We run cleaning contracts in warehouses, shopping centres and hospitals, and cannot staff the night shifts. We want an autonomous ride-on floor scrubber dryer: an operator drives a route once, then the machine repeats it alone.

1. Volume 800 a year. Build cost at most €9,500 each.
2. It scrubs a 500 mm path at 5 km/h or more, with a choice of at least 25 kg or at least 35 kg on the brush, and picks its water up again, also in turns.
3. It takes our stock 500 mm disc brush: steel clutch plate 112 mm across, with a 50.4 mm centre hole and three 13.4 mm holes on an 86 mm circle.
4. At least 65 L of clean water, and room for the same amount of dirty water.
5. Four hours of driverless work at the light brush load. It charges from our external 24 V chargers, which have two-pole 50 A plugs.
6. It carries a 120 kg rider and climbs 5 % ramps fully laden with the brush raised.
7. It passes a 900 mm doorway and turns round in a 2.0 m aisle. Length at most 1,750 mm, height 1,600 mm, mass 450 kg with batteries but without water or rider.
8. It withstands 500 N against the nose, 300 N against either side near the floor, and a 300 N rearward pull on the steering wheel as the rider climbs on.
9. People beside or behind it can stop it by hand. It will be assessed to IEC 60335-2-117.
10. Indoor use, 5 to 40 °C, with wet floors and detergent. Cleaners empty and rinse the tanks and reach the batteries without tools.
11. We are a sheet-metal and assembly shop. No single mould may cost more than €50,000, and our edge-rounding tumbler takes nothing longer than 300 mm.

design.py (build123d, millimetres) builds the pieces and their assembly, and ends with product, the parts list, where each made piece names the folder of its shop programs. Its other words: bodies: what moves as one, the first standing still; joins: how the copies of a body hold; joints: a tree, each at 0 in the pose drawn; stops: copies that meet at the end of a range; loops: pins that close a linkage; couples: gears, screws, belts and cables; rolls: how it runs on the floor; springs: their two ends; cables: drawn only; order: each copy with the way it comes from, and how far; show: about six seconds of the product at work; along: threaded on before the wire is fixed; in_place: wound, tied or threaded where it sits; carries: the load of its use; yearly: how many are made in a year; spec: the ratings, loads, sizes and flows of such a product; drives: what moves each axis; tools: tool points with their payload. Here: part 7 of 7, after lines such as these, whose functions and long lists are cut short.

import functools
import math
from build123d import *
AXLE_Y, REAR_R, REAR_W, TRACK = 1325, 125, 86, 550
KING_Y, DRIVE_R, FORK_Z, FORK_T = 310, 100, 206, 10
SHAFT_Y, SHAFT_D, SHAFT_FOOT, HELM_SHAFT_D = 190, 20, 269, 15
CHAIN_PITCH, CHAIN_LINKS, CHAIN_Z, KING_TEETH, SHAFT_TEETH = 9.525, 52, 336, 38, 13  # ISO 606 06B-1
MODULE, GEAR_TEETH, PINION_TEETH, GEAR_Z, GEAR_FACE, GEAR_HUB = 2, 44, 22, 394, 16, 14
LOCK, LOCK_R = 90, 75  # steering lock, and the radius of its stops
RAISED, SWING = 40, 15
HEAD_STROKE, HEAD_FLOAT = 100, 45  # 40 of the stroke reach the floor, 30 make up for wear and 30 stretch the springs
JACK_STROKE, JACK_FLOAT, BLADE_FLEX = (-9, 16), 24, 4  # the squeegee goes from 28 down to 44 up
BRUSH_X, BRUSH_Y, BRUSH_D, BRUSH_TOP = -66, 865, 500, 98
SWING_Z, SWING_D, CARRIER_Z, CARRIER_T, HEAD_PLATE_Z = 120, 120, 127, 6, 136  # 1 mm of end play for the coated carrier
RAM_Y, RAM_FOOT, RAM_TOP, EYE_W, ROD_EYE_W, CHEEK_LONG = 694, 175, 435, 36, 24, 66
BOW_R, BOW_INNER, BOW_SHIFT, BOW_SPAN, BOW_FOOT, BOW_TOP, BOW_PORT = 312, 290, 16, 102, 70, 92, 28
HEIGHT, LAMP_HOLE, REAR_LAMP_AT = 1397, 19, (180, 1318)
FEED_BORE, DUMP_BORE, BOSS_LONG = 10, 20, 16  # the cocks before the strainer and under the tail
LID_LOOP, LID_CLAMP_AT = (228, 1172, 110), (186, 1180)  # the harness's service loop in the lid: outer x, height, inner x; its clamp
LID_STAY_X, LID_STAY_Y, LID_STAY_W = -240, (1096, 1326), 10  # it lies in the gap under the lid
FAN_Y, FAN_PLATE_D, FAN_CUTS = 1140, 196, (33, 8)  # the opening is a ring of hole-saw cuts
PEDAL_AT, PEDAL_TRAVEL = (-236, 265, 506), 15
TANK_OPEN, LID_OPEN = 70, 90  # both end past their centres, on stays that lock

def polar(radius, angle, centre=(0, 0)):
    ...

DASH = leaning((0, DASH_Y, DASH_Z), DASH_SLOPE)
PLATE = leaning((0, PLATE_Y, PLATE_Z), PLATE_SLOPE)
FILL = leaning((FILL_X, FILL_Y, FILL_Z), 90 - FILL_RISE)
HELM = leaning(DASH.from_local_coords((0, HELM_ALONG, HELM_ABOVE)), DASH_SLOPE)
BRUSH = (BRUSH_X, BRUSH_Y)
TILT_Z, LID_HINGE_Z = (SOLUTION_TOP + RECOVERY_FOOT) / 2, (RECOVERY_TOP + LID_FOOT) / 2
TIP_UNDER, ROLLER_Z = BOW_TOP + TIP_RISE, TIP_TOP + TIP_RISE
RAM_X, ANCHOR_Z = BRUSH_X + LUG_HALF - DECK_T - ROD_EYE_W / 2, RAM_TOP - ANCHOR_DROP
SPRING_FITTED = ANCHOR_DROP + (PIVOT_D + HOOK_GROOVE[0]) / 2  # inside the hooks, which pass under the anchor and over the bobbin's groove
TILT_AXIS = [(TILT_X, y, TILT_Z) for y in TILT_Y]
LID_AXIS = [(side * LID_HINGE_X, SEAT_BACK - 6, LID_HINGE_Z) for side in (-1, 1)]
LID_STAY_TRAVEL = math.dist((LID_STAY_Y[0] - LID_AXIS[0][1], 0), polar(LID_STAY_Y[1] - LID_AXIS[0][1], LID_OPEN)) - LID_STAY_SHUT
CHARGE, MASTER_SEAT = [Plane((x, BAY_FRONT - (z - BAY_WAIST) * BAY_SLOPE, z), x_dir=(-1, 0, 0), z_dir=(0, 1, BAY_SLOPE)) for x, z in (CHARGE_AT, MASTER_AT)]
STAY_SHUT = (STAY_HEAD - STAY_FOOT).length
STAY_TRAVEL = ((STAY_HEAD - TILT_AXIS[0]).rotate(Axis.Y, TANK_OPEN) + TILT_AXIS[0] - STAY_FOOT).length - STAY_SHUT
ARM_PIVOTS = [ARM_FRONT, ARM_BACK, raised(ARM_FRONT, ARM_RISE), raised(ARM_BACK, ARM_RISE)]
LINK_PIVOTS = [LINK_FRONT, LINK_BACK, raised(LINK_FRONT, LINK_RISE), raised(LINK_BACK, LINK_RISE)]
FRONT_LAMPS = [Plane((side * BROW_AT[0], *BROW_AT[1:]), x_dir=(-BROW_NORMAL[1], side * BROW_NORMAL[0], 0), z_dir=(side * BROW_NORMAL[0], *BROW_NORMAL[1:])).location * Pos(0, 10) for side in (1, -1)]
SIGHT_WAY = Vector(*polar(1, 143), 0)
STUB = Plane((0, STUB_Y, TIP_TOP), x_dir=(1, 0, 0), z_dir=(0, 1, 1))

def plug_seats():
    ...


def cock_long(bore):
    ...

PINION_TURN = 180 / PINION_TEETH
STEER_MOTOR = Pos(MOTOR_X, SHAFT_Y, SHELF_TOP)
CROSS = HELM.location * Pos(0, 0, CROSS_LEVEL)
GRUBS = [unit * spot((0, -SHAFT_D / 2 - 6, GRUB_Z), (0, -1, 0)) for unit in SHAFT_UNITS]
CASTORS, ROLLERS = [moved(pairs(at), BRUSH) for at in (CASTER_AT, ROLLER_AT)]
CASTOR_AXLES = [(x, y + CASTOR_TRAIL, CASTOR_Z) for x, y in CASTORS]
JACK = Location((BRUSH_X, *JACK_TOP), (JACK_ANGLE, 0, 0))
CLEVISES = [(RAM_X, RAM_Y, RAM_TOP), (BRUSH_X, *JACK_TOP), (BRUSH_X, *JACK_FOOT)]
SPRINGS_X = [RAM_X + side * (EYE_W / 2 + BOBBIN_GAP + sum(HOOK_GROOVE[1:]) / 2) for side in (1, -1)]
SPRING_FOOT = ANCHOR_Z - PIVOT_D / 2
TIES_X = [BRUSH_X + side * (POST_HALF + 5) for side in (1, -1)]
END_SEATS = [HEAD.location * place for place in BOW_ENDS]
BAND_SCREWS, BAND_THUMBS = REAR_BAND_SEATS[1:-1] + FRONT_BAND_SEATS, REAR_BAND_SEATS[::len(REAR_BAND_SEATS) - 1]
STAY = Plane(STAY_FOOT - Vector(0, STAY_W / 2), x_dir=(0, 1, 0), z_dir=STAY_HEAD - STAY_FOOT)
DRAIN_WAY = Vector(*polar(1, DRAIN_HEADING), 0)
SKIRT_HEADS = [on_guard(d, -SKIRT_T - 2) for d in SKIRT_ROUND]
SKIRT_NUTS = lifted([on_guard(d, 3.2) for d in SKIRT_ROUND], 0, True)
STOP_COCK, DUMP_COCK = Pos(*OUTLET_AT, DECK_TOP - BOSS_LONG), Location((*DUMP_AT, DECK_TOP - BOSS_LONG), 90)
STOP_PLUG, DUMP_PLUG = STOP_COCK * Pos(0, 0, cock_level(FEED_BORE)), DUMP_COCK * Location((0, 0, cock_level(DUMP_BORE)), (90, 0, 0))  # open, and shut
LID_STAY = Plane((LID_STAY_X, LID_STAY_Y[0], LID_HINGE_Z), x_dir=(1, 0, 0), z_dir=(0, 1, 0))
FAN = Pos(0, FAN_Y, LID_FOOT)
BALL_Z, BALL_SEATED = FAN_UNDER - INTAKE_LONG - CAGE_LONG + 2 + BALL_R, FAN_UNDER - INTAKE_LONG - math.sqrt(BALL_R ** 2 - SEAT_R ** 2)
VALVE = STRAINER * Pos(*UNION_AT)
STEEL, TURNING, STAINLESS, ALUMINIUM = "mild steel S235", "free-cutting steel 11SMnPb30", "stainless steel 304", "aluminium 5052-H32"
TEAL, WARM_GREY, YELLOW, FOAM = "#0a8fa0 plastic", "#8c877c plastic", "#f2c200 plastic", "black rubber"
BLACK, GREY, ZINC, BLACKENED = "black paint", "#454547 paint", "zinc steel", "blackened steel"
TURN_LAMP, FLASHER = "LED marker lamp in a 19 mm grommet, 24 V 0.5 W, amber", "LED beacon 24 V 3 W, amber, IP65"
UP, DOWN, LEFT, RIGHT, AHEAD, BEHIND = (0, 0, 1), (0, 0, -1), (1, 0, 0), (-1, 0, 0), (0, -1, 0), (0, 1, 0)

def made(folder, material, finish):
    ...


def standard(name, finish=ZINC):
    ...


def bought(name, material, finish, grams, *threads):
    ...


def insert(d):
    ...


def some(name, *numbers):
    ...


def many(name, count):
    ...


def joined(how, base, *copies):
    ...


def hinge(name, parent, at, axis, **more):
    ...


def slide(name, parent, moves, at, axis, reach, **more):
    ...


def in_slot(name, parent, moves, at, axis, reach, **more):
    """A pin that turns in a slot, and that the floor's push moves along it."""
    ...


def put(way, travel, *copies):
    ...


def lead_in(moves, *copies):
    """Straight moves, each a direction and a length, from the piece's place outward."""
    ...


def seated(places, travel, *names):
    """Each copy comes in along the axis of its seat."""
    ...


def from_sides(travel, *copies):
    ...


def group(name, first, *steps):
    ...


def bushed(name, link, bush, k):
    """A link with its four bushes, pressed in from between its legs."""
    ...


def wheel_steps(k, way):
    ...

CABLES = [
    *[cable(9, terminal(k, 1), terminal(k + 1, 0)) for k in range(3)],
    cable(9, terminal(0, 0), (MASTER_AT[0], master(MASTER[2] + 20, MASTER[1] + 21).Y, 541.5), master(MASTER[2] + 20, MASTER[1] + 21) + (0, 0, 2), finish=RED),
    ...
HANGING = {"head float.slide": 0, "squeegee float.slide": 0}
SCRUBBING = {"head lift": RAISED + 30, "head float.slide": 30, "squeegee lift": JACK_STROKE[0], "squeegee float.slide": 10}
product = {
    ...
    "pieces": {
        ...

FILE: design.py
        "Switch plate": made("switch_plate", ALUMINIUM, "#2c2c2e paint"),
        "Switch plate insert": insert(4),
        "Switch plate gasket": made("switch_gasket", "foam", FOAM),  # closed-cell EPDM
        "Switch plate screw": standard("ISO7380 M4x10", BLACKENED),
        "Beacon base": bought(FLASHER, "ABS", "black plastic", 110),
        "Beacon lens": bought(FLASHER, "PC", "#f47a20 plastic", 70),
        "Beacon screw": standard("ISO7380 M4x12", BLACKENED),
        "Beacon nut": standard("ISO10511 M4"),
    },
    "bodies": {
        "frame": ["Deck-1"],
        "steering": ["Lug-8", "Kingpin bearing inner-1", "Lower kingpin bearing inner-1", "Loom clamp-4", "Kingpin-1", "Fork plate-1", *many("Fork bolt", 4), "Traction motor-1", "Traction brake-1",
            "Kingpin key-1", "Large sprocket-1", "Kingpin washer-1", "Kingpin nut-1", "Encoder magnet-1"],
        "recovery tank": ["Lug-9", "Sensor boss-2", "Recovery tank-1", *some("Tilt insert", 5, 6, 7, 8), *some("Tilt leaf", 3, 4), *some("Tilt screw", 5, 6, 7, 8),
            *many("Lid insert", 4), *many("Lid leaf", 2), *many("Lid screw", 4), "Hinge pin-2", "Floating hinge pin-2", *some("Pin clip", 2, 4, 5),
            *some("Lid insert", 9, 10), *some("Lid screw", 9, 10), "Lid stay leaf-1", "Lid stay pin-1", *many("Lid post", 6), *many("Back post", 2), *many("Seat post", 4), *many("Duct liner", 2), *many("Seat washer", 4),
            *many("Stay insert", 4), "Stay plate-1", *many("Stay washer", 4), *many("Stay screw", 4), "Stay pin-2", "Standpipe-1", "Cable duct-1", "Drain elbow-1",
            "Drain hose-1", "Drain cuff-1", "Drain cap-1", "Drain clamp-1", *many("Hose clip", 2), *many("Clip insert", 2), *many("Clip screw", 2), "Seat base-1",
            *many("Seat insert", 4), *many("Seat screw", 4), "Seat switch-1", "Seat-1", "Tank-full switch-1", "Return bend-1", "Debris basket-1", "Suction cuff-2", "Cuff clamp-2", "Lid seal-1"],
        "left wheel": ["Rear wheel centre-1", "Rear tyre-1", *many("Wheel bearing outer", 2)],
        "right wheel": ["Rear wheel centre-2", "Rear tyre-2", *some("Wheel bearing outer", 3, 4)],
        "drive wheel": ["Drive wheel-1"],
        "steering shaft": [*many("Bearing unit ring", 2), *many("Bearing unit grub", 2), "Steering shaft-1", "Small sprocket-1", "Steering gear-1", *many("Shaft pin", 3),
            "Lower yoke-1"],
        "steering motor": ["Steering motor shaft-1", "Steering pinion-1", "Pinion pin-1"],
        "joint cross": ["Joint cross-1"],
        "hand wheel": ["Upper yoke-1", "Yoke pin-1", "Hand wheel shaft-1", "Hand wheel hub-1", *many("Hand wheel spoke", 3), "Hand wheel core-1", "Hand wheel rim-1",
            "Hand wheel cap-1", "Hub pin-1"],
        "pedal": ["Pedal-1"],
        "lower arm": ["Lift arm-1", *some("Arm bush", 1, 2, 5, 6)],
        "upper arm": ["Lift arm-2", *some("Arm bush", 3, 4, 7, 8)],
        "head": [*some("Arm pivot", 2, 4, 6, 8), "Head plate-1", "Left lug-1", "Right lug-1", "Cheek-1", "Swing stop screw-1", "Swing hub-1", "Brush cover-1",
            *many("Gearbox bolt", 4), "Brush motor-1", "Nozzle-1", "Nozzle nut-1", "Actuator pin-1"],
        "brush": ["Brush shaft-1", "Brush key-1", "Brush hub-1", "Brush hub washer-1", "Brush hub screw-1", *many("Drive peg", 3), *many("Brush magnet", 3), "Brush-1",
            "Brush clutch plate-1"],
        "head actuator": ["Head actuator-1", "Float pin-1", "Clevis clip-1", *many("Bobbin", 2)],
        "head actuator rod": ["Head actuator rod-1"],
        "carrier": ["Swing carrier-1", *many("Swing bush", 2), *many("Carrier post", 2), *some("Link pivot", 1, 3, 5, 7)],
        "lower link": ["Squeegee link-1", *many("Link bush", 4)],
        "left tie": ["Pitch turnbuckle-1"],
        "right tie": ["Pitch turnbuckle-2"],
        "squeegee": [*some("Link pivot", 2, 4, 6, 8), "Squeegee actuator pin-2", "Clevis clip-3", *some("Bobbin", 5, 6), "Squeegee bracket-1", *many("Bracket post", 2),
            "Suction stub-1", "Suction cuff-1", "Cuff clamp-1", "Squeegee frame-1",
            *many("Squeegee knob", 2), "Rear blade-1", "Front blade-1", "Rear blade band-1", "Front blade band-1", *many("Band bolt", 8), *many("Band thumb screw", 2),
            *many("Tip plate", 2), *many("Tip bolt", 4), *many("Tip knob", 2), *many("Castor stem", 2), *many("Roller sleeve", 2), *many("Castor washer", 2),
            *many("Castor nut", 2), *many("Roller screw", 2), *many("Roller nut", 2), *many("Castor setting nut", 2), *many("End flap", 2), *many("End flap washer", 2), *many("End flap bolt", 2)],
        "squeegee actuator": ["Squeegee actuator-1", "Squeegee actuator pin-1", "Clevis clip-2", *some("Bobbin", 3, 4)],
        "squeegee actuator rod": ["Squeegee actuator rod-1"],
        "left castor": ["Castor fork-1"],
        "right castor": ["Castor fork-2"],
        "left castor wheel": ["Castor wheel-1"],
        "right castor wheel": ["Castor wheel-2"],
        "left small roller": ["Small roller-1"],
        "right small roller": ["Small roller-2"],
        "left guide roller": ["Guide roller-1"],
        "right guide roller": ["Guide roller-2"],
        "lid": ["Stop switch-2", "Stop button-2", "Start switch-1", "Start button-1", *some("Switch nut", 3, 4), *some("Turn lamp", 3, 4), *some("Turn lamp lens", 3, 4),
            *some("Lid insert", 5, 6, 7, 8), *some("Lid leaf", 3, 4), *some("Lid screw", 5, 6, 7, 8), "Lid-1", "Fan plate-1", "Exhaust hose-1", "Cooling hose-1", "Exhaust clamp-1", "Cooling clamp-1",
            *many("Fan insert", 5), *many("Fan plate screw", 5), *many("Seal spacer", 8), "Fan seal-1", "Suction fan-1", *many("Fan screw", 3), "Float cage-1", "Demister-1",
            "Switch plate-1", *many("Switch plate insert", 6), *many("Switch plate screw", 6), "Beacon base-1", "Beacon lens-1", *many("Beacon screw", 2),
            *many("Beacon nut", 2), *some("Lid insert", 11, 12), *some("Lid screw", 11, 12), "Lid stay leaf-2", "Lid stay pin-2", "Pin clip-6", "Duct liner-3", "Lid harness clamp-1",
            "Switch plate gasket-1", *some("Gasket spacer", *range(9, 15))],
        "lid stay": ["Lid stay-1"],
        "lid stay rod": ["Lid stay rod-1"],
        "stop cock": ["Stop cock lever-1"],
        "dump cock": ["Dump cock lever-1"],
        "tank stay": ["Tank stay-1"],
        "tank stay rod": ["Tank stay rod-1"],
        "fan": ["Fan rotor-1"],
        "float": ["Float ball-1"],
    },
    "joins": [
        *joined("weld", "Deck-1", *many("Rail", 2), *many("Axle plate", 2), "Axle tie-1", "Rear band-1", "Nose plate-1", "Column-1", *many("Actuator tower", 2), "Battery stop-1", "Hanger-1", "Chain case-1", *some("Lug", 5, 6, 7, 10, 11)),
        *joined("weld", "Column-1", "Chain case-1", *many("Lug", 4)), ["Lug-8", "Fork plate-1", "weld"], ["Lug-9", "Stay plate-1", "weld"], *joined("press", "Column-1", *many("Plate stud", 4)),
        *joined("press", "Deck-1", *many("Deck liner", 3)), *joined("press", "Column top-1", *many("Column liner", 2)), *joined("press", "Steering shelf-1", *many("Shelf liner", 2), *many("Clinch nut", 4)),
        *joined("press", "Sensor carrier-1", *some("Clinch nut", 5, 6, 7, 8)), *joined("press", "Crossbar-1", *some("Clinch nut", 9, 10, 11)),
        *joined("weld", "Axle tie-1", *many("Axle plate", 2)), *[[f"Stub axle-{k}", f"Axle plate-{k}", "weld"] for k in (1, 2)],
        *joined("weld", "Column top-1", "Column-1", "Steering tube-1"), ["Tube flange-1", "Steering tube-1", "weld"],
        *[[f"Wheel bearing outer-{k}", f"Rear wheel centre-{(k + 1) // 2}", "press"] for k in range(1, 5)],
        *joined("press", "Kingpin housing-1", "Kingpin bearing outer-1", "Lower kingpin bearing outer-1"), *joined("press", "Kingpin-1", "Kingpin bearing inner-1", "Lower kingpin bearing inner-1", "Kingpin key-1"),
        ["Fork plate-1", "Kingpin-1", "weld"],
        *joined("press", "Steering shaft-1", *many("Shaft pin", 3)), ["Pinion pin-1", "Steering pinion-1", "press"],
        *joined("press", "Steering tube-1", *many("Tube bush", 2)), *joined("press", "Hand wheel shaft-1", "Yoke pin-1", "Hub pin-1"),
        *joined("weld", "Hand wheel hub-1", *many("Hand wheel spoke", 3)), *joined("weld", "Hand wheel core-1", *many("Hand wheel spoke", 3)),
        ["Hand wheel rim-1", "Hand wheel core-1", "overmould"], ["Hand wheel cap-1", "Hand wheel hub-1", "snap"],

        *[[f"Arm bush-{n}", f"Lift arm-{k}", "press"] for k in (1, 2) for n in (2 * k - 1, 2 * k, 2 * k + 3, 2 * k + 4)], *joined("press", "Squeegee link-1", *many("Link bush", 4)),
        *joined("weld", "Head plate-1", "Left lug-1", "Right lug-1"), ["Cheek-1", "Left lug-1", "weld"], *joined("weld", "Swing carrier-1", *many("Carrier post", 2)),
        ["Brush key-1", "Brush shaft-1", "press"], *joined("glue", "Brush hub-1", *many("Brush magnet", 3)), *joined("magnet", "Brush clutch plate-1", *many("Brush magnet", 3)),
        *joined("weld", "Squeegee bracket-1", *many("Bracket post", 2), "Suction stub-1"), *joined("weld", "Guard shelf-1", "Front guard-1", *many("Guard ear", 2)),
        ["Suction cuff-1", "Suction stub-1", "press"], ["Suction cuff-2", "Standpipe-1", "press"], *[[f"Cuff clamp-{k}", f"Suction cuff-{k}", "clamp"] for k in (1, 2)],
        ["Swing bush-2", "Swing carrier-1", "rests"],
        # The inserts of the polyethylene bodies are moulded in: the wall locks them by their waists.
        *joined("press", "Solution tank-1", *many("Tank buffer", 10), *many("Sight grommet", 2)), *[[f"Sight elbow-{k}", f"Sight grommet-{k}", "press"] for k in (1, 2)],
        *joined("weld", "Solution tank-1", "Tank outlet-1", "Dump outlet-1", "Sensor boss-1", "Fill neck-1"), *joined("press", "Sight tube-1", *many("Sight elbow", 2)), ["Floor mat-1", "Floor plate-1", "glue"],
        ["Battery tray-1", "Deck-1", "rests"], *joined("rests", "Battery tray-1", *many("Battery", 4)), *joined("tie", "Deck-1", *many("Battery strap", 2)),
        *joined("press", "Electronics plate-1", *many("Board standoff", 6)), *joined("press", "Console-1", *many("Turn lamp", 2)),
        ["Touchscreen-1", "Screen panel-1", "glue"], *joined("press", "Key panel-1", *many("Keypad standoff", 4), "Sound vent-1"), ["Direction switch-1", "Key panel-1", "snap"],
        ["Lidar shelf-1", "Sensor carrier-1", "weld"], ["Grommet-1", "Lidar shelf-1", "press"], *joined("snap", "Shroud-1", *many("Hole plug", 2)),
        *joined("press", "Shroud-1", *many("Badge bush", 2)), *joined("press", "Badge-1", *many("Badge bush", 2)),
        ["Lid seal-1", "Recovery tank-1", "clamp"], ["Return bend-1", "Standpipe-1", "weld"], ["Debris basket-1", "Return bend-1", "press"], ["Demister-1", "Float cage-1", "press"],
        *joined("weld", "Recovery tank-1", "Standpipe-1", "Cable duct-1", "Drain elbow-1", "Sensor boss-2", *many("Lid post", 6), *many("Back post", 2), *many("Seat post", 4)),
        *joined("press", "Cable duct-1", *many("Duct liner", 2)), ["Duct liner-3", "Lid-1", "press"], ["Lid harness clamp-1", "Lid-1", "snap"],
        ["Drain hose-1", "Drain elbow-1", "press"], *joined("clamp", "Drain hose-1", *many("Hose clip", 2), "Drain clamp-1"),
        *joined("glue", "Seat base-1", "Seat switch-1", "Seat-1"),  # the cushion is on hook-and-loop tape, and pulls off for the screws under it
        *joined("press", "Lid-1", *some("Turn lamp", 3, 4)), *joined("press", "Suction fan-1", "Exhaust hose-1", "Cooling hose-1"), *[[f"{air} clamp-1", f"{air} hose-1", "clamp"] for air in ("Exhaust", "Cooling")],
        ["Beacon lens-1", "Beacon base-1", "glue"], *[[f"Turn lamp lens-{k}", f"Turn lamp-{k}", "glue"] for k in range(1, 5)],  # sealed lamps
    ],
    "joints": [
        hinge("steering", "frame", (0, KING_Y, FORK_Z), UP, range=[-LOCK, LOCK]),
        hinge("drive wheel", "steering", (0, KING_Y, DRIVE_R), LEFT),
        hinge("steering shaft", "frame", (0, SHAFT_Y, CHAIN_Z), UP),
        hinge("steering motor", "frame", STEER_MOTOR.position, UP),
        hinge("joint cross", "steering shaft", CROSS.position, LEFT),
        hinge("hand wheel", "frame", HELM.origin, HELM.z_dir),
        hinge("left wheel", "frame", (TRACK / 2, AXLE_Y, REAR_R), LEFT),
        hinge("right wheel", "frame", (-TRACK / 2, AXLE_Y, REAR_R), LEFT),
        hinge("pedal", "frame", PEDAL_AT, LEFT, range=[0, PEDAL_TRAVEL], holds_by=["Pedal sensor-1", "Pedal-1"]),  # it keeps no setting: a spring inside the unit returns it
        # The head hangs on the foot of the towers' slots. Once the bristles touch, more stroke lifts the pin against the springs: with the head's own 24.5 kg, 5 mm of
        # stretch make 28 kg and 30 mm make 41 kg. The potentiometer and the rise in brush current find the touch, so wear is made up for; a 5 mm bump adds 2.6 kg.
        in_slot("head float", "frame", "head actuator", CLEVISES[0], UP, [0, HEAD_FLOAT], after={"head lift": HEAD_FLOAT}),
        slide("head lift", "head actuator", "head actuator rod", (RAM_X, RAM_Y, RAM_FOOT), DOWN, [0, HEAD_STROKE], after={"head float.slide": 0}),
        hinge("lower arm", "frame", (BRUSH_X, *ARM_PIVOTS[0]), LEFT),
        hinge("upper arm", "frame", (BRUSH_X, *ARM_PIVOTS[2]), LEFT),
        hinge("head", "lower arm", (BRUSH_X, *ARM_PIVOTS[1]), LEFT),
        hinge("brush", "head", (*BRUSH, BRUSH_TOP), UP),
        {**hinge("squeegee swing", "head", (*BRUSH, CARRIER_Z), UP, range=[-SWING, SWING], holds_by="load"), "moves": "carrier"},
        # The actuator only lifts. Run out, it leaves its pin loose in the posts' slots, and the squeegee trails on its castors by its own weight, 28 down or 30 up.
        in_slot("squeegee float", "carrier", "squeegee actuator", CLEVISES[1], AHEAD, [0, JACK_FLOAT], after={"squeegee lift": JACK_STROKE[0]}),
        slide("squeegee lift", "squeegee actuator", "squeegee actuator rod", CLEVISES[2], Plane(JACK).z_dir, list(JACK_STROKE), after={"squeegee float.slide": 0}),
        hinge("lower link", "carrier", (BRUSH_X, *LINK_PIVOTS[0]), LEFT),
        *[hinge(f"{side} tie", "carrier", (x, *LINK_PIVOTS[2]), LEFT) for side, x in zip(("left", "right"), TIES_X)],
        hinge("squeegee", "lower link", (BRUSH_X, *LINK_PIVOTS[1]), LEFT),
        *[joint for side, castor, axle, roller in zip(("left", "right"), CASTORS, CASTOR_AXLES, ROLLERS) for joint in (
            hinge(f"{side} castor", "squeegee", (*castor, BOW_TOP), UP), hinge(f"{side} castor wheel", f"{side} castor", axle, LEFT),
            hinge(f"{side} small roller", "squeegee", (*castor, ROLLER_Z), UP), hinge(f"{side} guide roller", "squeegee", (*roller, ROLLER_Z), UP))],
        hinge("recovery tank", "frame", TILT_AXIS[0], BEHIND, range=[0, TANK_OPEN], holds_by=["Tank stay-1", "Tank stay rod-1"]),  # opened when drained
        hinge("tank stay", "frame", STAY.origin, BEHIND),
        slide("stay travel", "tank stay", "tank stay rod", STAY.origin, STAY.z_dir, [0, STAY_TRAVEL]),
        hinge("lid", "recovery tank", LID_AXIS[0], LEFT, range=[0, LID_OPEN], holds_by=["Lid stay-1", "Lid stay rod-1"]),
        hinge("lid stay", "recovery tank", LID_STAY.origin, LEFT),
        slide("lid stay travel", "lid stay", "lid stay rod", LID_STAY.origin, BEHIND, [0, LID_STAY_TRAVEL]),
        hinge("stop cock", "frame", STOP_PLUG.position, LEFT, range=[0, 90], holds_by=["Stop cock-1", "Stop cock lever-1"]),  # their seats grip the plugs
        hinge("dump cock", "frame", DUMP_PLUG.position, AHEAD, range=[0, 90], holds_by=["Dump cock-1", "Dump cock lever-1"]),
        hinge("fan", "lid", FAN.position, UP),
        slide("float", "lid", "float", (0, FAN_Y, BALL_Z), UP, [0, BALL_SEATED - BALL_Z], holds_by="load"),  # the ball is loose in its cage
    ],
    "loops": [
        {"between": ["joint cross", "hand wheel"], "at": list((CROSS * Pos(0, 12.5)).position), "axis": list(HELM.y_dir)},
        {"between": ["upper arm", "head"], "at": [BRUSH_X, *ARM_PIVOTS[3]], "axis": LEFT},
        {"between": ["head actuator rod", "head"], "at": [RAM_X, RAM_Y, RAM_FOOT], "axis": LEFT},
        *[{"between": [f"{side} tie", "squeegee"], "at": [x, *LINK_PIVOTS[3]], "axis": LEFT} for side, x in zip(("left", "right"), TIES_X)],
        {"between": ["squeegee actuator rod", "squeegee"], "at": list(CLEVISES[2]), "axis": LEFT},
        {"between": ["tank stay rod", "recovery tank"], "at": list(STAY.from_local_coords((0, 0, STAY_SHUT))), "axis": BEHIND},
        {"between": ["lid stay rod", "lid"], "at": [LID_STAY_X, LID_STAY_Y[1], LID_HINGE_Z], "axis": LEFT},
    ],
    "couples": [
        {"follows": "steering shaft", "drive": "steering", "between": ["Small sprocket-1", "Large sprocket-1"], "belt": "Chain-1"},
        {"follows": "steering motor", "drive": "steering shaft", "ratio": -GEAR_TEETH / PINION_TEETH, "between": ["Steering pinion-1", "Steering gear-1"]},
    ],
    "stops": [{"joint": "squeegee swing", "at": way * SWING, "between": ["Swing carrier-1", "Swing stop screw-1"]} for way in (1, -1)]
             + [{"joint": "steering", "at": way * LOCK, "between": ["Lug-8", f"Steering stop screw-{k}"]} for k, way in ((1, 1), (2, -1))]
             + [{"joint": "head float.slide", "at": at, "between": ["Bobbin-1", "Actuator tower-1"]} for at in (0, HEAD_FLOAT)]
             + [{"joint": "squeegee float.slide", "at": at, "between": ["Bobbin-3", "Carrier post-1"]} for at in (0, JACK_FLOAT)]
             + [{"joint": "lid", "at": 0, "between": ["Lid-1", "Lid post-5"]}],
    "springs": [{"copy": f"Pressure spring-{k}", "from": ["frame", [x, RAM_Y, SPRING_FOOT]], "to": ["head actuator", [x, RAM_Y, SPRING_FOOT + SPRING_FITTED]]} for k, x in enumerate(SPRINGS_X, 1)],
    "drives": [
        {"joint": "drive wheel", "by": ["Traction motor-1", "Drive wheel-1"], "rated": 45, "peak": 120, "speed": 955, "brake": True},
        {"joint": "steering", "by": ["Steering motor-1", "Steering motor shaft-1"], "rated": 64, "peak": 130, "speed": 60, "brake": False},
        {"joint": "brush", "by": ["Brush motor-1", "Brush shaft-1"], "rated": 24, "peak": 50, "speed": 1290, "brake": False},
        {"joint": "head lift", "by": ["Head actuator-1", "Head actuator rod-1"], "rated": 800, "peak": 1000, "speed": 16, "brake": True},
        {"joint": "squeegee lift", "by": ["Squeegee actuator-1", "Squeegee actuator rod-1"], "rated": 400, "peak": 500, "speed": 16, "brake": True},
        {"joint": "fan", "by": ["Suction fan-1", "Fan rotor-1"], "rated": 0.2, "peak": 0.5, "speed": 96000, "brake": False},
    ],
    "tools": [{"on": "Brush-1", "at": [*BRUSH, RAISED], "payload_kg": 1}],  # the water that a wet brush holds
    "rolls": {"along": AHEAD, "wheels": [["drive wheel", "Drive wheel-1"], ["left wheel", "Rear tyre-1"], ["right wheel", "Rear tyre-2"]], "driven_by": "drive wheel"},
    "carries": [{"on": ["Seat-1"], "newtons": 1200}, {"on": ["Floor mat-1"], "newtons": 1200}],
    "cables": CABLES,
    "order": [  # screws in metal that have no lock nut or patch are set with thread locker; tanks, lid and console come from their moulds with their inserts
        {"put": ["Deck-1"]}, put(DOWN, 200, *many("Rail", 2)), put(DOWN, 200, *many("Axle plate", 2)), put(DOWN, 200, "Axle tie-1"), *from_sides(120, *many("Stub axle", 2)), put(DOWN, 200, "Rear band-1", "Hanger-1"),
        put(AHEAD, 60, "Nose plate-1"), put(UP, 60, *some("Lug", 5, 6, 7, 10, 11), "Battery stop-1"), put(UP, 100, "Column-1", *many("Actuator tower", 2)), *from_sides(60, *many("Lug", 4)), put(UP, 200, "Chain case-1"), put(BEHIND, 60, *many("Plate stud", 4)),
        put(UP, 60, "Column top-1"),
        put(HELM.z_dir, 200, "Steering tube-1"), put(HELM.z_dir, 60, "Tube flange-1"), *from_sides(60, *many("Spring anchor", 2)),
        put(HELM.z_dir, 60, "Tube bush-1"), lead_in([(-HELM.z_dir, 30), (AHEAD, 300)], "Tube bush-2"),
        lead_in([(UP, 20), (AHEAD, 260)], *many("Deck liner", 2)), put(UP, 300, "Deck liner-3"), lead_in([(DOWN, 20), (AHEAD, 260)], *many("Column liner", 2)), put(DOWN, 200, "Cable clamp-1", *many("Loom clamp", 3), *many("Harness clamp", 3), *many("Steering stop screw", 2)),
        *wheel_steps(1, LEFT), *wheel_steps(2, RIGHT), put(DOWN, 240, *many("Guard post", 2)), put(UP, 60, *many("Post bolt", 2)),
        group("kingpin housing", "Kingpin housing-1", put(UP, 40, "Kingpin bearing outer-1", "Kingpin bearing inner-1"), put(DOWN, 40, "Lower kingpin bearing outer-1", "Lower kingpin bearing inner-1")),
        put(DOWN, 200, "@kingpin housing"), put(DOWN, 100, *many("Housing screw", 4)),
        group("drive unit", "Fork plate-1", put(UP, 60, "Kingpin-1", "Lug-8"), put(DOWN, 60, "Loom clamp-4"), put(DOWN, 60, "Traction motor-1", "Traction brake-1", "Drive wheel-1"), put(UP, 60, *many("Fork bolt", 4))),
        put(DOWN, 260, "@drive unit"), put(AHEAD, 260, "Kingpin key-1"), lead_in([(UP, 58), (AHEAD, 320)], "Large sprocket-1"), lead_in([(UP, 60), (AHEAD, 300)], "Kingpin washer-1"), lead_in([(UP, 60), (AHEAD, 300)], "Kingpin nut-1"), lead_in([(UP, 30), (AHEAD, 300)], "Encoder magnet-1"),
        lead_in([(UP, 44), (AHEAD, 200)], "Bearing unit-1", "Bearing unit ring-1"), put(DOWN, 260, *many("Bearing unit bolt", 2)), lead_in([(UP, 40), (AHEAD, 200)], *many("Bearing unit nut", 2)),
        group("electronics", "Electronics plate-1", put(BEHIND, 40, *many("Board standoff", 6)), put(AHEAD, 80, "Drive controller-1", "Steering controller-1", "Navigation computer-1", "Brush controller-1", "Breaker block-1", "Control board-1"),
              put(AHEAD, 100, *many("Controller screw", 10), *many("Board screw", 6)), put(AHEAD, 80, "Board roof-1"), put(AHEAD, 100, *many("Roof screw", 2))),
        put(AHEAD, 300, "@electronics"), put(AHEAD, 300, *many("Plate nut", 4)), put(BEHIND, 60, *many("Breaker boot", 3)),
        group("steering gear", "Steering shelf-1", put(RIGHT, 40, *many("Clinch nut", 2)), put(LEFT, 40, *some("Clinch nut", 3, 4)), put(UP, 40, *many("Shelf liner", 2)),
              put(UP, 60, "Steering motor-1", "Steering motor shaft-1"), put(DOWN, 60, *many("Steering motor screw", 4)), put(DOWN, 60, "Steering pinion-1"),
              put((*polar(1, PINION_TURN - 90), 0), 120, "Pinion pin-1"), put(UP, 220, "Bearing unit-2", "Bearing unit ring-2"), 
              put(DOWN, 80, *many("Shelf bearing bolt", 2)), put(UP, 220, *some("Bearing unit nut", 3, 4)), put(UP, 60, "Horn-1"), put(DOWN, 60, "Horn nut-1"),
              put(DOWN, 80, "Steering encoder-1"), put(UP, 60, "Encoder nut-1"), put(UP, 460, "Steering shaft-1"), put(DOWN, 160, "Steering gear-1"), put(DOWN, 100, "Small sprocket-1"),
              put(AHEAD, 120, *many("Shaft pin", 2)), put(Plane(GRUBS[1]).z_dir, 10, "Bearing unit grub-2")),
        lead_in([(UP, 36), (AHEAD, 320)], "@steering gear"), *from_sides(120, *many("Shelf screw", 4)), put(AHEAD, 160, "Bearing unit grub-1"), {"put": ["Chain-1"], "in_place": "wound"},
        lead_in([(UP, 30), (AHEAD, 200)], "Lower yoke-1", "Joint cross-1", "Upper yoke-1"), put(AHEAD, 200, "Shaft pin-3"), put(AHEAD, 260, "Chain guard-1"), put(AHEAD, 80, *many("Chain guard screw", 2)),
        group("solution tank", ["Solution tank-1", *many("Tank insert", 8), *many("Floor insert", 4), *many("Tilt insert", 4), *many("Plug insert", 4)],
              put(DOWN, 40, "Tank outlet-1", "Dump outlet-1", "Sensor boss-1"), put(DOWN, 60, "Level sensor-1"), put(UP, 200, *many("Tank buffer", 10)),
              put(SIGHT_WAY, 60, *many("Sight grommet", 2)), *[lead_in([(CHARGE.z_dir, 40), (UP, 200)], *copies) for copies in (["Charging plug-1"], many("Plug screw", 2))],
              put(UP, 100, *many("Tilt leaf", 2)), put(UP, 100, *many("Tilt screw", 4)), put(FILL.z_dir, 60, "Fill neck-1"), put(FILL.z_dir, 60, "Fill cap-1")),
        group("sight gauge", "Sight tube-1", put(DOWN, 40, "Sight elbow-1"), put(UP, 40, "Sight elbow-2")),
        put(UP, 400, "@solution tank"), *[put(DOWN, 160, *many(name, 8)) for name in ("Tank sleeve", "Tank washer", "Tank bolt")], put(SIGHT_WAY, 100, "@sight gauge"),
        put(DOWN, 160, "Stop cock-1", "Stop cock lever-1"), put(DOWN, 160, "Dump cock-1", "Dump cock lever-1"), put(DOWN, 160, "Strainer-1"), lead_in([(BEHIND, 20), (DOWN, 160)], "Solution valve-1", "Valve nut-1"),
        put(UP, 400, "Main fuse-1", "Contactor-1"), lead_in([(UP, 60), (BEHIND, 30), (UP, 300)], "Charge fuse-1"), put(UP, 400, *many("Bay screw", 6)),
        lead_in([(CHARGE.z_dir, 40), (UP, 200)], "Master switch-1", "Master switch knob-1"), lead_in([(CHARGE.z_dir, 100), (UP, 200)], *many("Master switch screw", 2)),
        bushed("lower arm", "Lift arm", "Arm bush", 1), bushed("upper arm", "Lift arm", "Arm bush", 2),
        group("lower link", "Squeegee link-1", put(RIGHT, 30, *many("Link bush", 2)), put(LEFT, 30, *some("Link bush", 3, 4))),
        group("carrier", "Swing carrier-1", put(UP, 40, *many("Carrier post", 2))),
        group("squeegee bracket", "Squeegee bracket-1", put(UP, 60, *many("Bracket post", 2)), put(UP, 160, "Suction stub-1"), put(STUB.z_dir, 60, "Suction cuff-1"), put(STUB.z_dir, 60, "Cuff clamp-1")),
        group("brush hub", "Brush hub-1", put(DOWN, 40, *many("Brush magnet", 3), *many("Drive peg", 3))),
        group("scrub head", "Head plate-1", put(UP, 60, "Left lug-1", "Right lug-1"), put(RIGHT, 60, "Cheek-1"), put(DOWN, 40, "Swing stop screw-1"),
              put(UP, 100, "Head actuator-1", "Head actuator rod-1"), put(RIGHT, 200, "Actuator pin-1"), put(UP, 160, "Brush motor-1", "Brush shaft-1"),
              put(DOWN, 80, "Swing bush-2"), lead_in([(DOWN, 60), (BEHIND, 40), (DOWN, 160)], "@carrier"), put(DOWN, 80, "Swing bush-1"), put(DOWN, 80, "Swing hub-1"), put(DOWN, 80, "Brush cover-1"), put(DOWN, 100, *many("Gearbox bolt", 4)),
              put(UP, 140, "Nozzle-1"), put(DOWN, 80, "Nozzle nut-1"), lead_in([(LEFT, 8), (DOWN, 80)], "Brush key-1"), put(DOWN, 80, "@brush hub"), put(DOWN, 60, "Brush hub washer-1"), put(DOWN, 60, "Brush hub screw-1"),
              put(BEHIND, 260, "@lower link"), put(BEHIND, 200, "@squeegee bracket"),
              *[lead_in([(way, 12), (UP, 120)], f"Bobbin-{k}") for first in (3, 5) for k, way in enumerate((RIGHT, LEFT), first)], put(UP, 140, "Squeegee actuator-1", "Squeegee actuator rod-1"),
              *from_sides(300, *many("Pitch turnbuckle", 2)), *from_sides(300, *many("Link pivot", 8)), put(LEFT, 300, *many("Squeegee actuator pin", 2)), put(BEHIND, 30, *some("Clevis clip", 2, 3)),
              put(AHEAD, 400, "@lower arm"), put(AHEAD, 400, "@upper arm"), *from_sides(300, *some("Arm pivot", 2, 4, 6, 8))),
        put(DOWN, 460, "@scrub head"), lead_in([(LEFT, 30), (DOWN, 260)], *some("Arm pivot", 1, 3)), lead_in([(RIGHT, 30), (DOWN, 40), (RIGHT, 300)], *some("Arm pivot", 5, 7)),
        *[lead_in([(way, 20), (UP, 200)], f"Bobbin-{k}") for k, way in enumerate((LEFT, RIGHT), 1)], lead_in([(LEFT, 95), (UP, 200)], "Float pin-1"),
        lead_in([(BEHIND, 40), (UP, 200)], "Clevis clip-1"), lead_in([(BEHIND, 40), (UP, 300)], *many("Pressure spring", 2)),
        *[group(f"{side} castor", [f"Castor {part}-{k}" for part in ("stem", "fork", "wheel")], put(UP, 80, f"Castor setting nut-{k}")) for k, side in enumerate(("left", "right"), 1)],
        group("squeegee", "Squeegee frame-1", put(UP, 80, "Rear blade-1", "Front blade-1"), put(UP, 80, "Rear blade band-1", "Front blade band-1"),
              *seated(BAND_SCREWS, 60, "Band bolt"), *seated(BAND_THUMBS, 60, "Band thumb screw"), *[step for name in ("End flap", "End flap washer", "End flap bolt") for step in seated(END_SEATS, 60, name)],
              put(UP, 60, *many("Tip plate", 2)), put(UP, 60, *many("Tip bolt", 4), *many("Tip knob", 2)),
              put(DOWN, 100, "@left castor", "@right castor"), put(UP, 80, *many("Roller sleeve", 2), *many("Guide roller", 2)), put(UP, 80, *many("Small roller", 2), *many("Roller screw", 2)), put(UP, 60, *many("Castor washer", 2)), put(UP, 60, *many("Castor nut", 2)), put(DOWN, 80, *many("Roller nut", 2))),
        put(DOWN, 200, "@squeegee"), lead_in([(UP, 30), (LEFT, 400)], "Squeegee knob-1"), lead_in([(UP, 30), (RIGHT, 300)], "Squeegee knob-2"), put(DOWN, 120, "Brush-1", "Brush clutch plate-1"),
        lead_in([(UP, 150), (BEHIND, 260), (UP, 700)], "Floor plate-1"), put(UP, 700, *many("Floor screw", 4)), lead_in([(UP, 150), (BEHIND, 200), (UP, 700)], "Floor mat-1"),
        put(RIGHT, 160, "Pedal sensor-1", "Pedal-1"), put(RIGHT, 160, *many("Pedal screw", 2)), lead_in([(LEFT, 16), (AHEAD, 260)], *many("Pedal nut", 2)),
        group("console", ["Console-1", *many("Console insert", 4), *many("Panel insert", 8)], *seated(FRONT_LAMPS, 60, "Turn lamp", "Turn lamp lens")),
        put(UP, 200, "@console"), *[lead_in([(DOWN, 40), (BEHIND, 200)], *many(name, 4)) for name in ("Console washer", "Console bolt")], put(HELM.z_dir, 120, *many("Well washer", 2)), put(HELM.z_dir, 120, *many("Well screw", 2)),
        put(HELM.z_dir, 560, "Hand wheel shaft-1"), put(-HELM.y_dir, 200, "Yoke pin-1"),
        group("hand wheel", "Hand wheel hub-1", put(HELM.z_dir, 60, *many("Hand wheel spoke", 3)), put(HELM.z_dir, 60, "Hand wheel core-1"), {"put": ["Hand wheel rim-1"], "in_place": "poured"}),
        put(HELM.z_dir, 160, "@hand wheel"), put(HELM.y_dir, 200, "Hub pin-1"), put(HELM.z_dir, 80, "Hand wheel cap-1"),
        group("screen panel", "Screen panel-1", put(-DASH.z_dir, 40, "Touchscreen-1")),
        group("key panel", "Key panel-1", put(DASH.z_dir, 40, *many("Keypad standoff", 4), "Direction switch-1", "Sound vent-1"), put(DASH.z_dir, 80, "Key switch-1", "Switch key-1"), put(DASH.z_dir, 80, "Stop switch-1", "Stop button-1"),
              put(-DASH.z_dir, 80, *many("Switch nut", 2), "Key mat-1"), put(-DASH.z_dir, 80, "Keypad board-1"), put(-DASH.z_dir, 80, *many("Keypad screw", 4))),
        put(DASH.z_dir, 40, *many("Panel gasket", 2)), put(DASH.z_dir, 40, *many("Gasket spacer", 8)), lead_in([(DASH.z_dir, 20), (LEFT, 200)], "@screen panel"), lead_in([(DASH.z_dir, 48), (RIGHT, 200)], "@key panel"), put(DASH.z_dir, 40, *many("Panel screw", 8)),
        put(LEFT, 160, "Depth camera-2", "Colour camera-2"), put(RIGHT, 160, "Depth camera-3", "Colour camera-3"),
        lead_in([(RIGHT, 30), (AHEAD, 250)], *some("Camera nut", 3, 5)), lead_in([(LEFT, 30), (AHEAD, 250)], *some("Camera nut", 4, 6)), *from_sides(160, *many("Side camera cover", 2)),
        lead_in([(RIGHT, 30), (AHEAD, 250)], *many("Side cover screw", 2)), lead_in([(LEFT, 30), (AHEAD, 250)], *some("Side cover screw", 3, 4)),
        group("sensor head", "Sensor carrier-1", put(UP, 40, "Lidar shelf-1"), put(RIGHT, 40, *some("Clinch nut", 5, 6)), put(LEFT, 40, *some("Clinch nut", 7, 8)),
              put(UP, 40, "Grommet-1"), put(UP, 80, "High lidar-1"), put(DOWN, 300, *many("Lidar screw", 2)), put(UP, 120, "Hood-1"), put(DOWN, 300, *many("Hood screw", 2)),
              put(AHEAD, 100, "Colour camera-1"), put(AHEAD, 100, "Fascia-1"), put(AHEAD, 100, *many("Fascia screw", 2)), put(AHEAD, 100, "Fin housing-1", "Depth camera-1"), put(BEHIND, 140, *many("Fin housing screw", 2), *many("Camera nut", 2))),
        group("crossbar", "Crossbar-1", put(RIGHT, 30, "Clinch nut-9"), put(LEFT, 30, "Clinch nut-10"), put(BEHIND, 60, "Clinch nut-11")),
        put(AHEAD, 250, "@sensor head"), *from_sides(160, *many("Carrier screw", 4)), put(AHEAD, 120, "@crossbar"), *from_sides(160, *many("Crossbar screw", 2)),
        put(AHEAD, 460, "Shroud-1"), put(AHEAD, 140, *many("Shroud washer", 3)), put(AHEAD, 140, *many("Shroud screw", 3)), put(AHEAD, 40, *many("Badge bush", 2)), put(AHEAD, 60, "Badge-1"), *seated(plug_seats(), 60, "Hole plug"),
        put(UP, 500, "Battery tray-1"), put(UP, 500, *many("Battery", 4)), {"put": many("Battery strap", 2), "in_place": "tied"},
        group("drain hose", ["Drain hose-1", "Drain cuff-1", "Drain cap-1"], put(-DRAIN_WAY, 40, "Drain clamp-1")),
        group("stay", "Stay plate-1", put(DOWN, 40, "Lug-9"), put(AHEAD, 80, "Tank stay-1", "Tank stay rod-1"), put(AHEAD, 80, "Stay pin-2")),
        group("recovery tank", ["Recovery tank-1", *some("Tilt insert", 5, 6, 7, 8), *some("Lid insert", 1, 2, 3, 4, 9, 10), *many("Stay insert", 4), *many("Clip insert", 2), *many("Seat insert", 4)],
              put(DOWN, 60, "Sensor boss-2"), put(DOWN, 200, "Tank-full switch-1"), put(DOWN, 60, "@stay"), put(DOWN, 340, *many("Stay washer", 4)), put(DOWN, 340, *many("Stay screw", 4)),
              put(DOWN, 60, *some("Tilt leaf", 3, 4)), put(DOWN, 60, *some("Tilt screw", 5, 6, 7, 8)),
              put(UP, 60, *many("Lid leaf", 2), "Lid stay leaf-1"), put(UP, 60, *some("Lid screw", 1, 2, 3, 4, 9, 10)), put(RIGHT, 100, "Lid stay-1", "Lid stay rod-1"), put(RIGHT, 100, "Lid stay pin-1"), put(BEHIND, 30, "Pin clip-5"),
              put(DOWN, 540, "Standpipe-1", "Cable duct-1", "Drain elbow-1", *many("Lid post", 6), *many("Back post", 2), *many("Seat post", 4)), put(DOWN, 40, "Duct liner-1"), put(UP, 40, "Duct liner-2"),
              lead_in([(UP, 5), (LEFT, 60), (AHEAD, 40), (UP, 140)], "Return bend-1"), lead_in([(DOWN, 30), (LEFT, 90), (AHEAD, 120), (UP, 300)], "Debris basket-1"), {"put": ["Lid seal-1"], "in_place": "wound"},
              put(DOWN, 60, "Suction cuff-2"), put(DOWN, 60, "Cuff clamp-2"), put(BEHIND, 100, *many("Hose clip", 2)), put(BEHIND, 100, *many("Clip screw", 2)), put(DRAIN_WAY, 160, "@drain hose"),
              put(UP, 260, "Seat base-1"), put(UP, 260, *many("Seat washer", 4)), put(UP, 260, *many("Seat screw", 4), "Seat switch-1"), lead_in([(UP, 10), (AHEAD, 60), (UP, 260)], "Seat-1")),
        put(UP, 600, "@recovery tank"), put(AHEAD, 120, "Hinge pin-1"), put(BEHIND, 120, "Floating hinge pin-1"), put(LEFT, 60, *some("Pin clip", 1, 3)), lead_in([(AHEAD, 31), (DOWN, 300)], "Stay pin-1"),
        group("fan", "Fan plate-1", put(UP, 40, "Fan seal-1"), put(UP, 40, *many("Seal spacer", 8)), put(UP, 60, "Suction fan-1", "Fan rotor-1"), put(DOWN, 60, "Float cage-1", "Float ball-1"), put(DOWN, 340, *many("Fan screw", 3)), put(DOWN, 120, "Demister-1"),
              put(BEHIND, 40, "Exhaust clamp-1"), put(RIGHT, 40, "Cooling clamp-1")),
        group("switch plate", "Switch plate-1", put(PLATE.z_dir, 80, "Stop switch-2", "Stop button-2"), put(PLATE.z_dir, 80, "Start switch-1", "Start button-1"), put(-PLATE.z_dir, 80, *some("Switch nut", 3, 4)),
              put(PLATE.z_dir, 60, "Beacon base-1", "Beacon lens-1"), put(PLATE.z_dir, 160, *many("Beacon screw", 2)), put(-PLATE.z_dir, 60, *many("Beacon nut", 2))),
        group("lid", ["Lid-1", *some("Lid insert", 5, 6, 7, 8, 11, 12), *many("Fan insert", 5), *many("Switch plate insert", 6)], put(DOWN, 60, *some("Lid leaf", 3, 4), "Lid stay leaf-2", "Duct liner-3"),
              put(DOWN, 60, *some("Lid screw", 5, 6, 7, 8, 11, 12)), lead_in([(UP, 20), (RIGHT, LID_CLAMP_AT[0]), (UP, 200)], "Lid harness clamp-1"),
              put(DOWN, 200, "@fan"), put(DOWN, 340, *many("Fan plate screw", 5)), {"put": ["Exhaust hose-1", "Cooling hose-1"], "in_place": "threaded"},
              put(UP, 100, *some("Turn lamp", 3, 4), *some("Turn lamp lens", 3, 4)), put(PLATE.z_dir, 100, "Switch plate gasket-1"), put(PLATE.z_dir, 100, *some("Gasket spacer", *range(9, 15))),
              put(PLATE.z_dir, 100, "@switch plate"), put(PLATE.z_dir, 180, *many("Switch plate screw", 6))),
        put(UP, 420, "@lid"), put(RIGHT, 120, "Hinge pin-2", "Lid stay pin-2"), put(LEFT, 120, "Floating hinge pin-2"), put(AHEAD, 100, *some("Pin clip", 2, 4)), lead_in([(BEHIND, 20), (RIGHT, 150)], "Pin clip-6"),
        group("front guard", "Front guard-1", put(DOWN, 60, "Guard shelf-1"), put(UP, 120, *many("Guard ear", 2)), put(DOWN, 120, "Skirt-1"), put(UP, 120, *many("Skirt strap", 2)), *seated(SKIRT_HEADS, 60, "Skirt bolt"), *seated(SKIRT_NUTS, 30, "Skirt nut"),
              put(UP, 120, "Low lidar-1", "Low lidar window-1"), put(DOWN, 80, *many("Low lidar screw", 2))),
        put(DOWN, 200, "@front guard"), put(DOWN, 100, *some("Post bolt", 3, 4)), lead_in([(LEFT, 24), (BEHIND, 60), (DOWN, 200)], "Ear bolt-1"), lead_in([(RIGHT, 24), (BEHIND, 60), (DOWN, 200)], "Ear bolt-2"),
        *from_sides(120, *many("Side guard", 2)),
        *[lead_in([(DOWN, 20), (AHEAD, ahead), (way, 100)], *some(name, k, k + 1)) for name in ("Side guard washer", "Side guard bolt") for k, ahead, way in ((1, 90, LEFT), (3, 120, RIGHT))],
        *from_sides(60, *many("Side flap", 2)), *from_sides(60, *many("Flap washer", 4)), *from_sides(60, *many("Flap screw", 4)),
    ],
    "show": [
        {"move": {"head lift": RAISED, **HANGING, "brush": 360, "pedal": PEDAL_TRAVEL}, "seconds": 1.2}, {"light": True, "seconds": 0.3},
        {"move": {**SCRUBBING, "brush": 720}, "seconds": 0.8},
        {"move": {**SCRUBBING, "drive wheel": 400, "brush": 1800, "fan": 3600, "steering": 45, "squeegee swing": -10}, "seconds": 1.4, "steady": True},
        {"move": {**SCRUBBING, "drive wheel": 800, "brush": 3240, "fan": 7200, "steering": -45, "squeegee swing": 10}, "seconds": 1.6, "steady": True},
        {"move": {"head lift": RAISED, "squeegee lift": 0, **HANGING, "steering": 0, "squeegee swing": 0, "pedal": 0}, "seconds": 0.8},
        {"move": {"head lift": 0, "squeegee lift": JACK_STROKE[1], **HANGING}, "seconds": 1},
    ],
    "spec": {"size": [1575, None, HEIGHT], "grams": 385000, "volts": 24, "watts": 1960, "run_hours": 3,  # watts: the three main motors at their ratings, 1.7 hours on a charge; run_hours: driverless at low pressure, which draws about 1.1 kW, on 80 % of a charge
             "loads": [{"on": "Hand wheel hub-1", "newtons": 300, "way": BEHIND}, {"on": "Front guard-1", "newtons": 500, "way": BEHIND}, {"on": "Side guard-1", "newtons": 300, "way": RIGHT}],
             "flows": [{"of": "water", "bar": 0.03, "in": list(FILL.from_local_coords((0, 0, 10))), "out": list(out.position), "open": {name: turn}, "shut": {name: 90 - turn}, "bore": bore}
                       for name, turn, out, bore in (("stop cock", 0, VALVE * Pos(0, 58), 6), ("dump cock", 90, DUMP_COCK * Pos(0, 0, 4 - cock_long(DUMP_BORE)), 16))]},
}
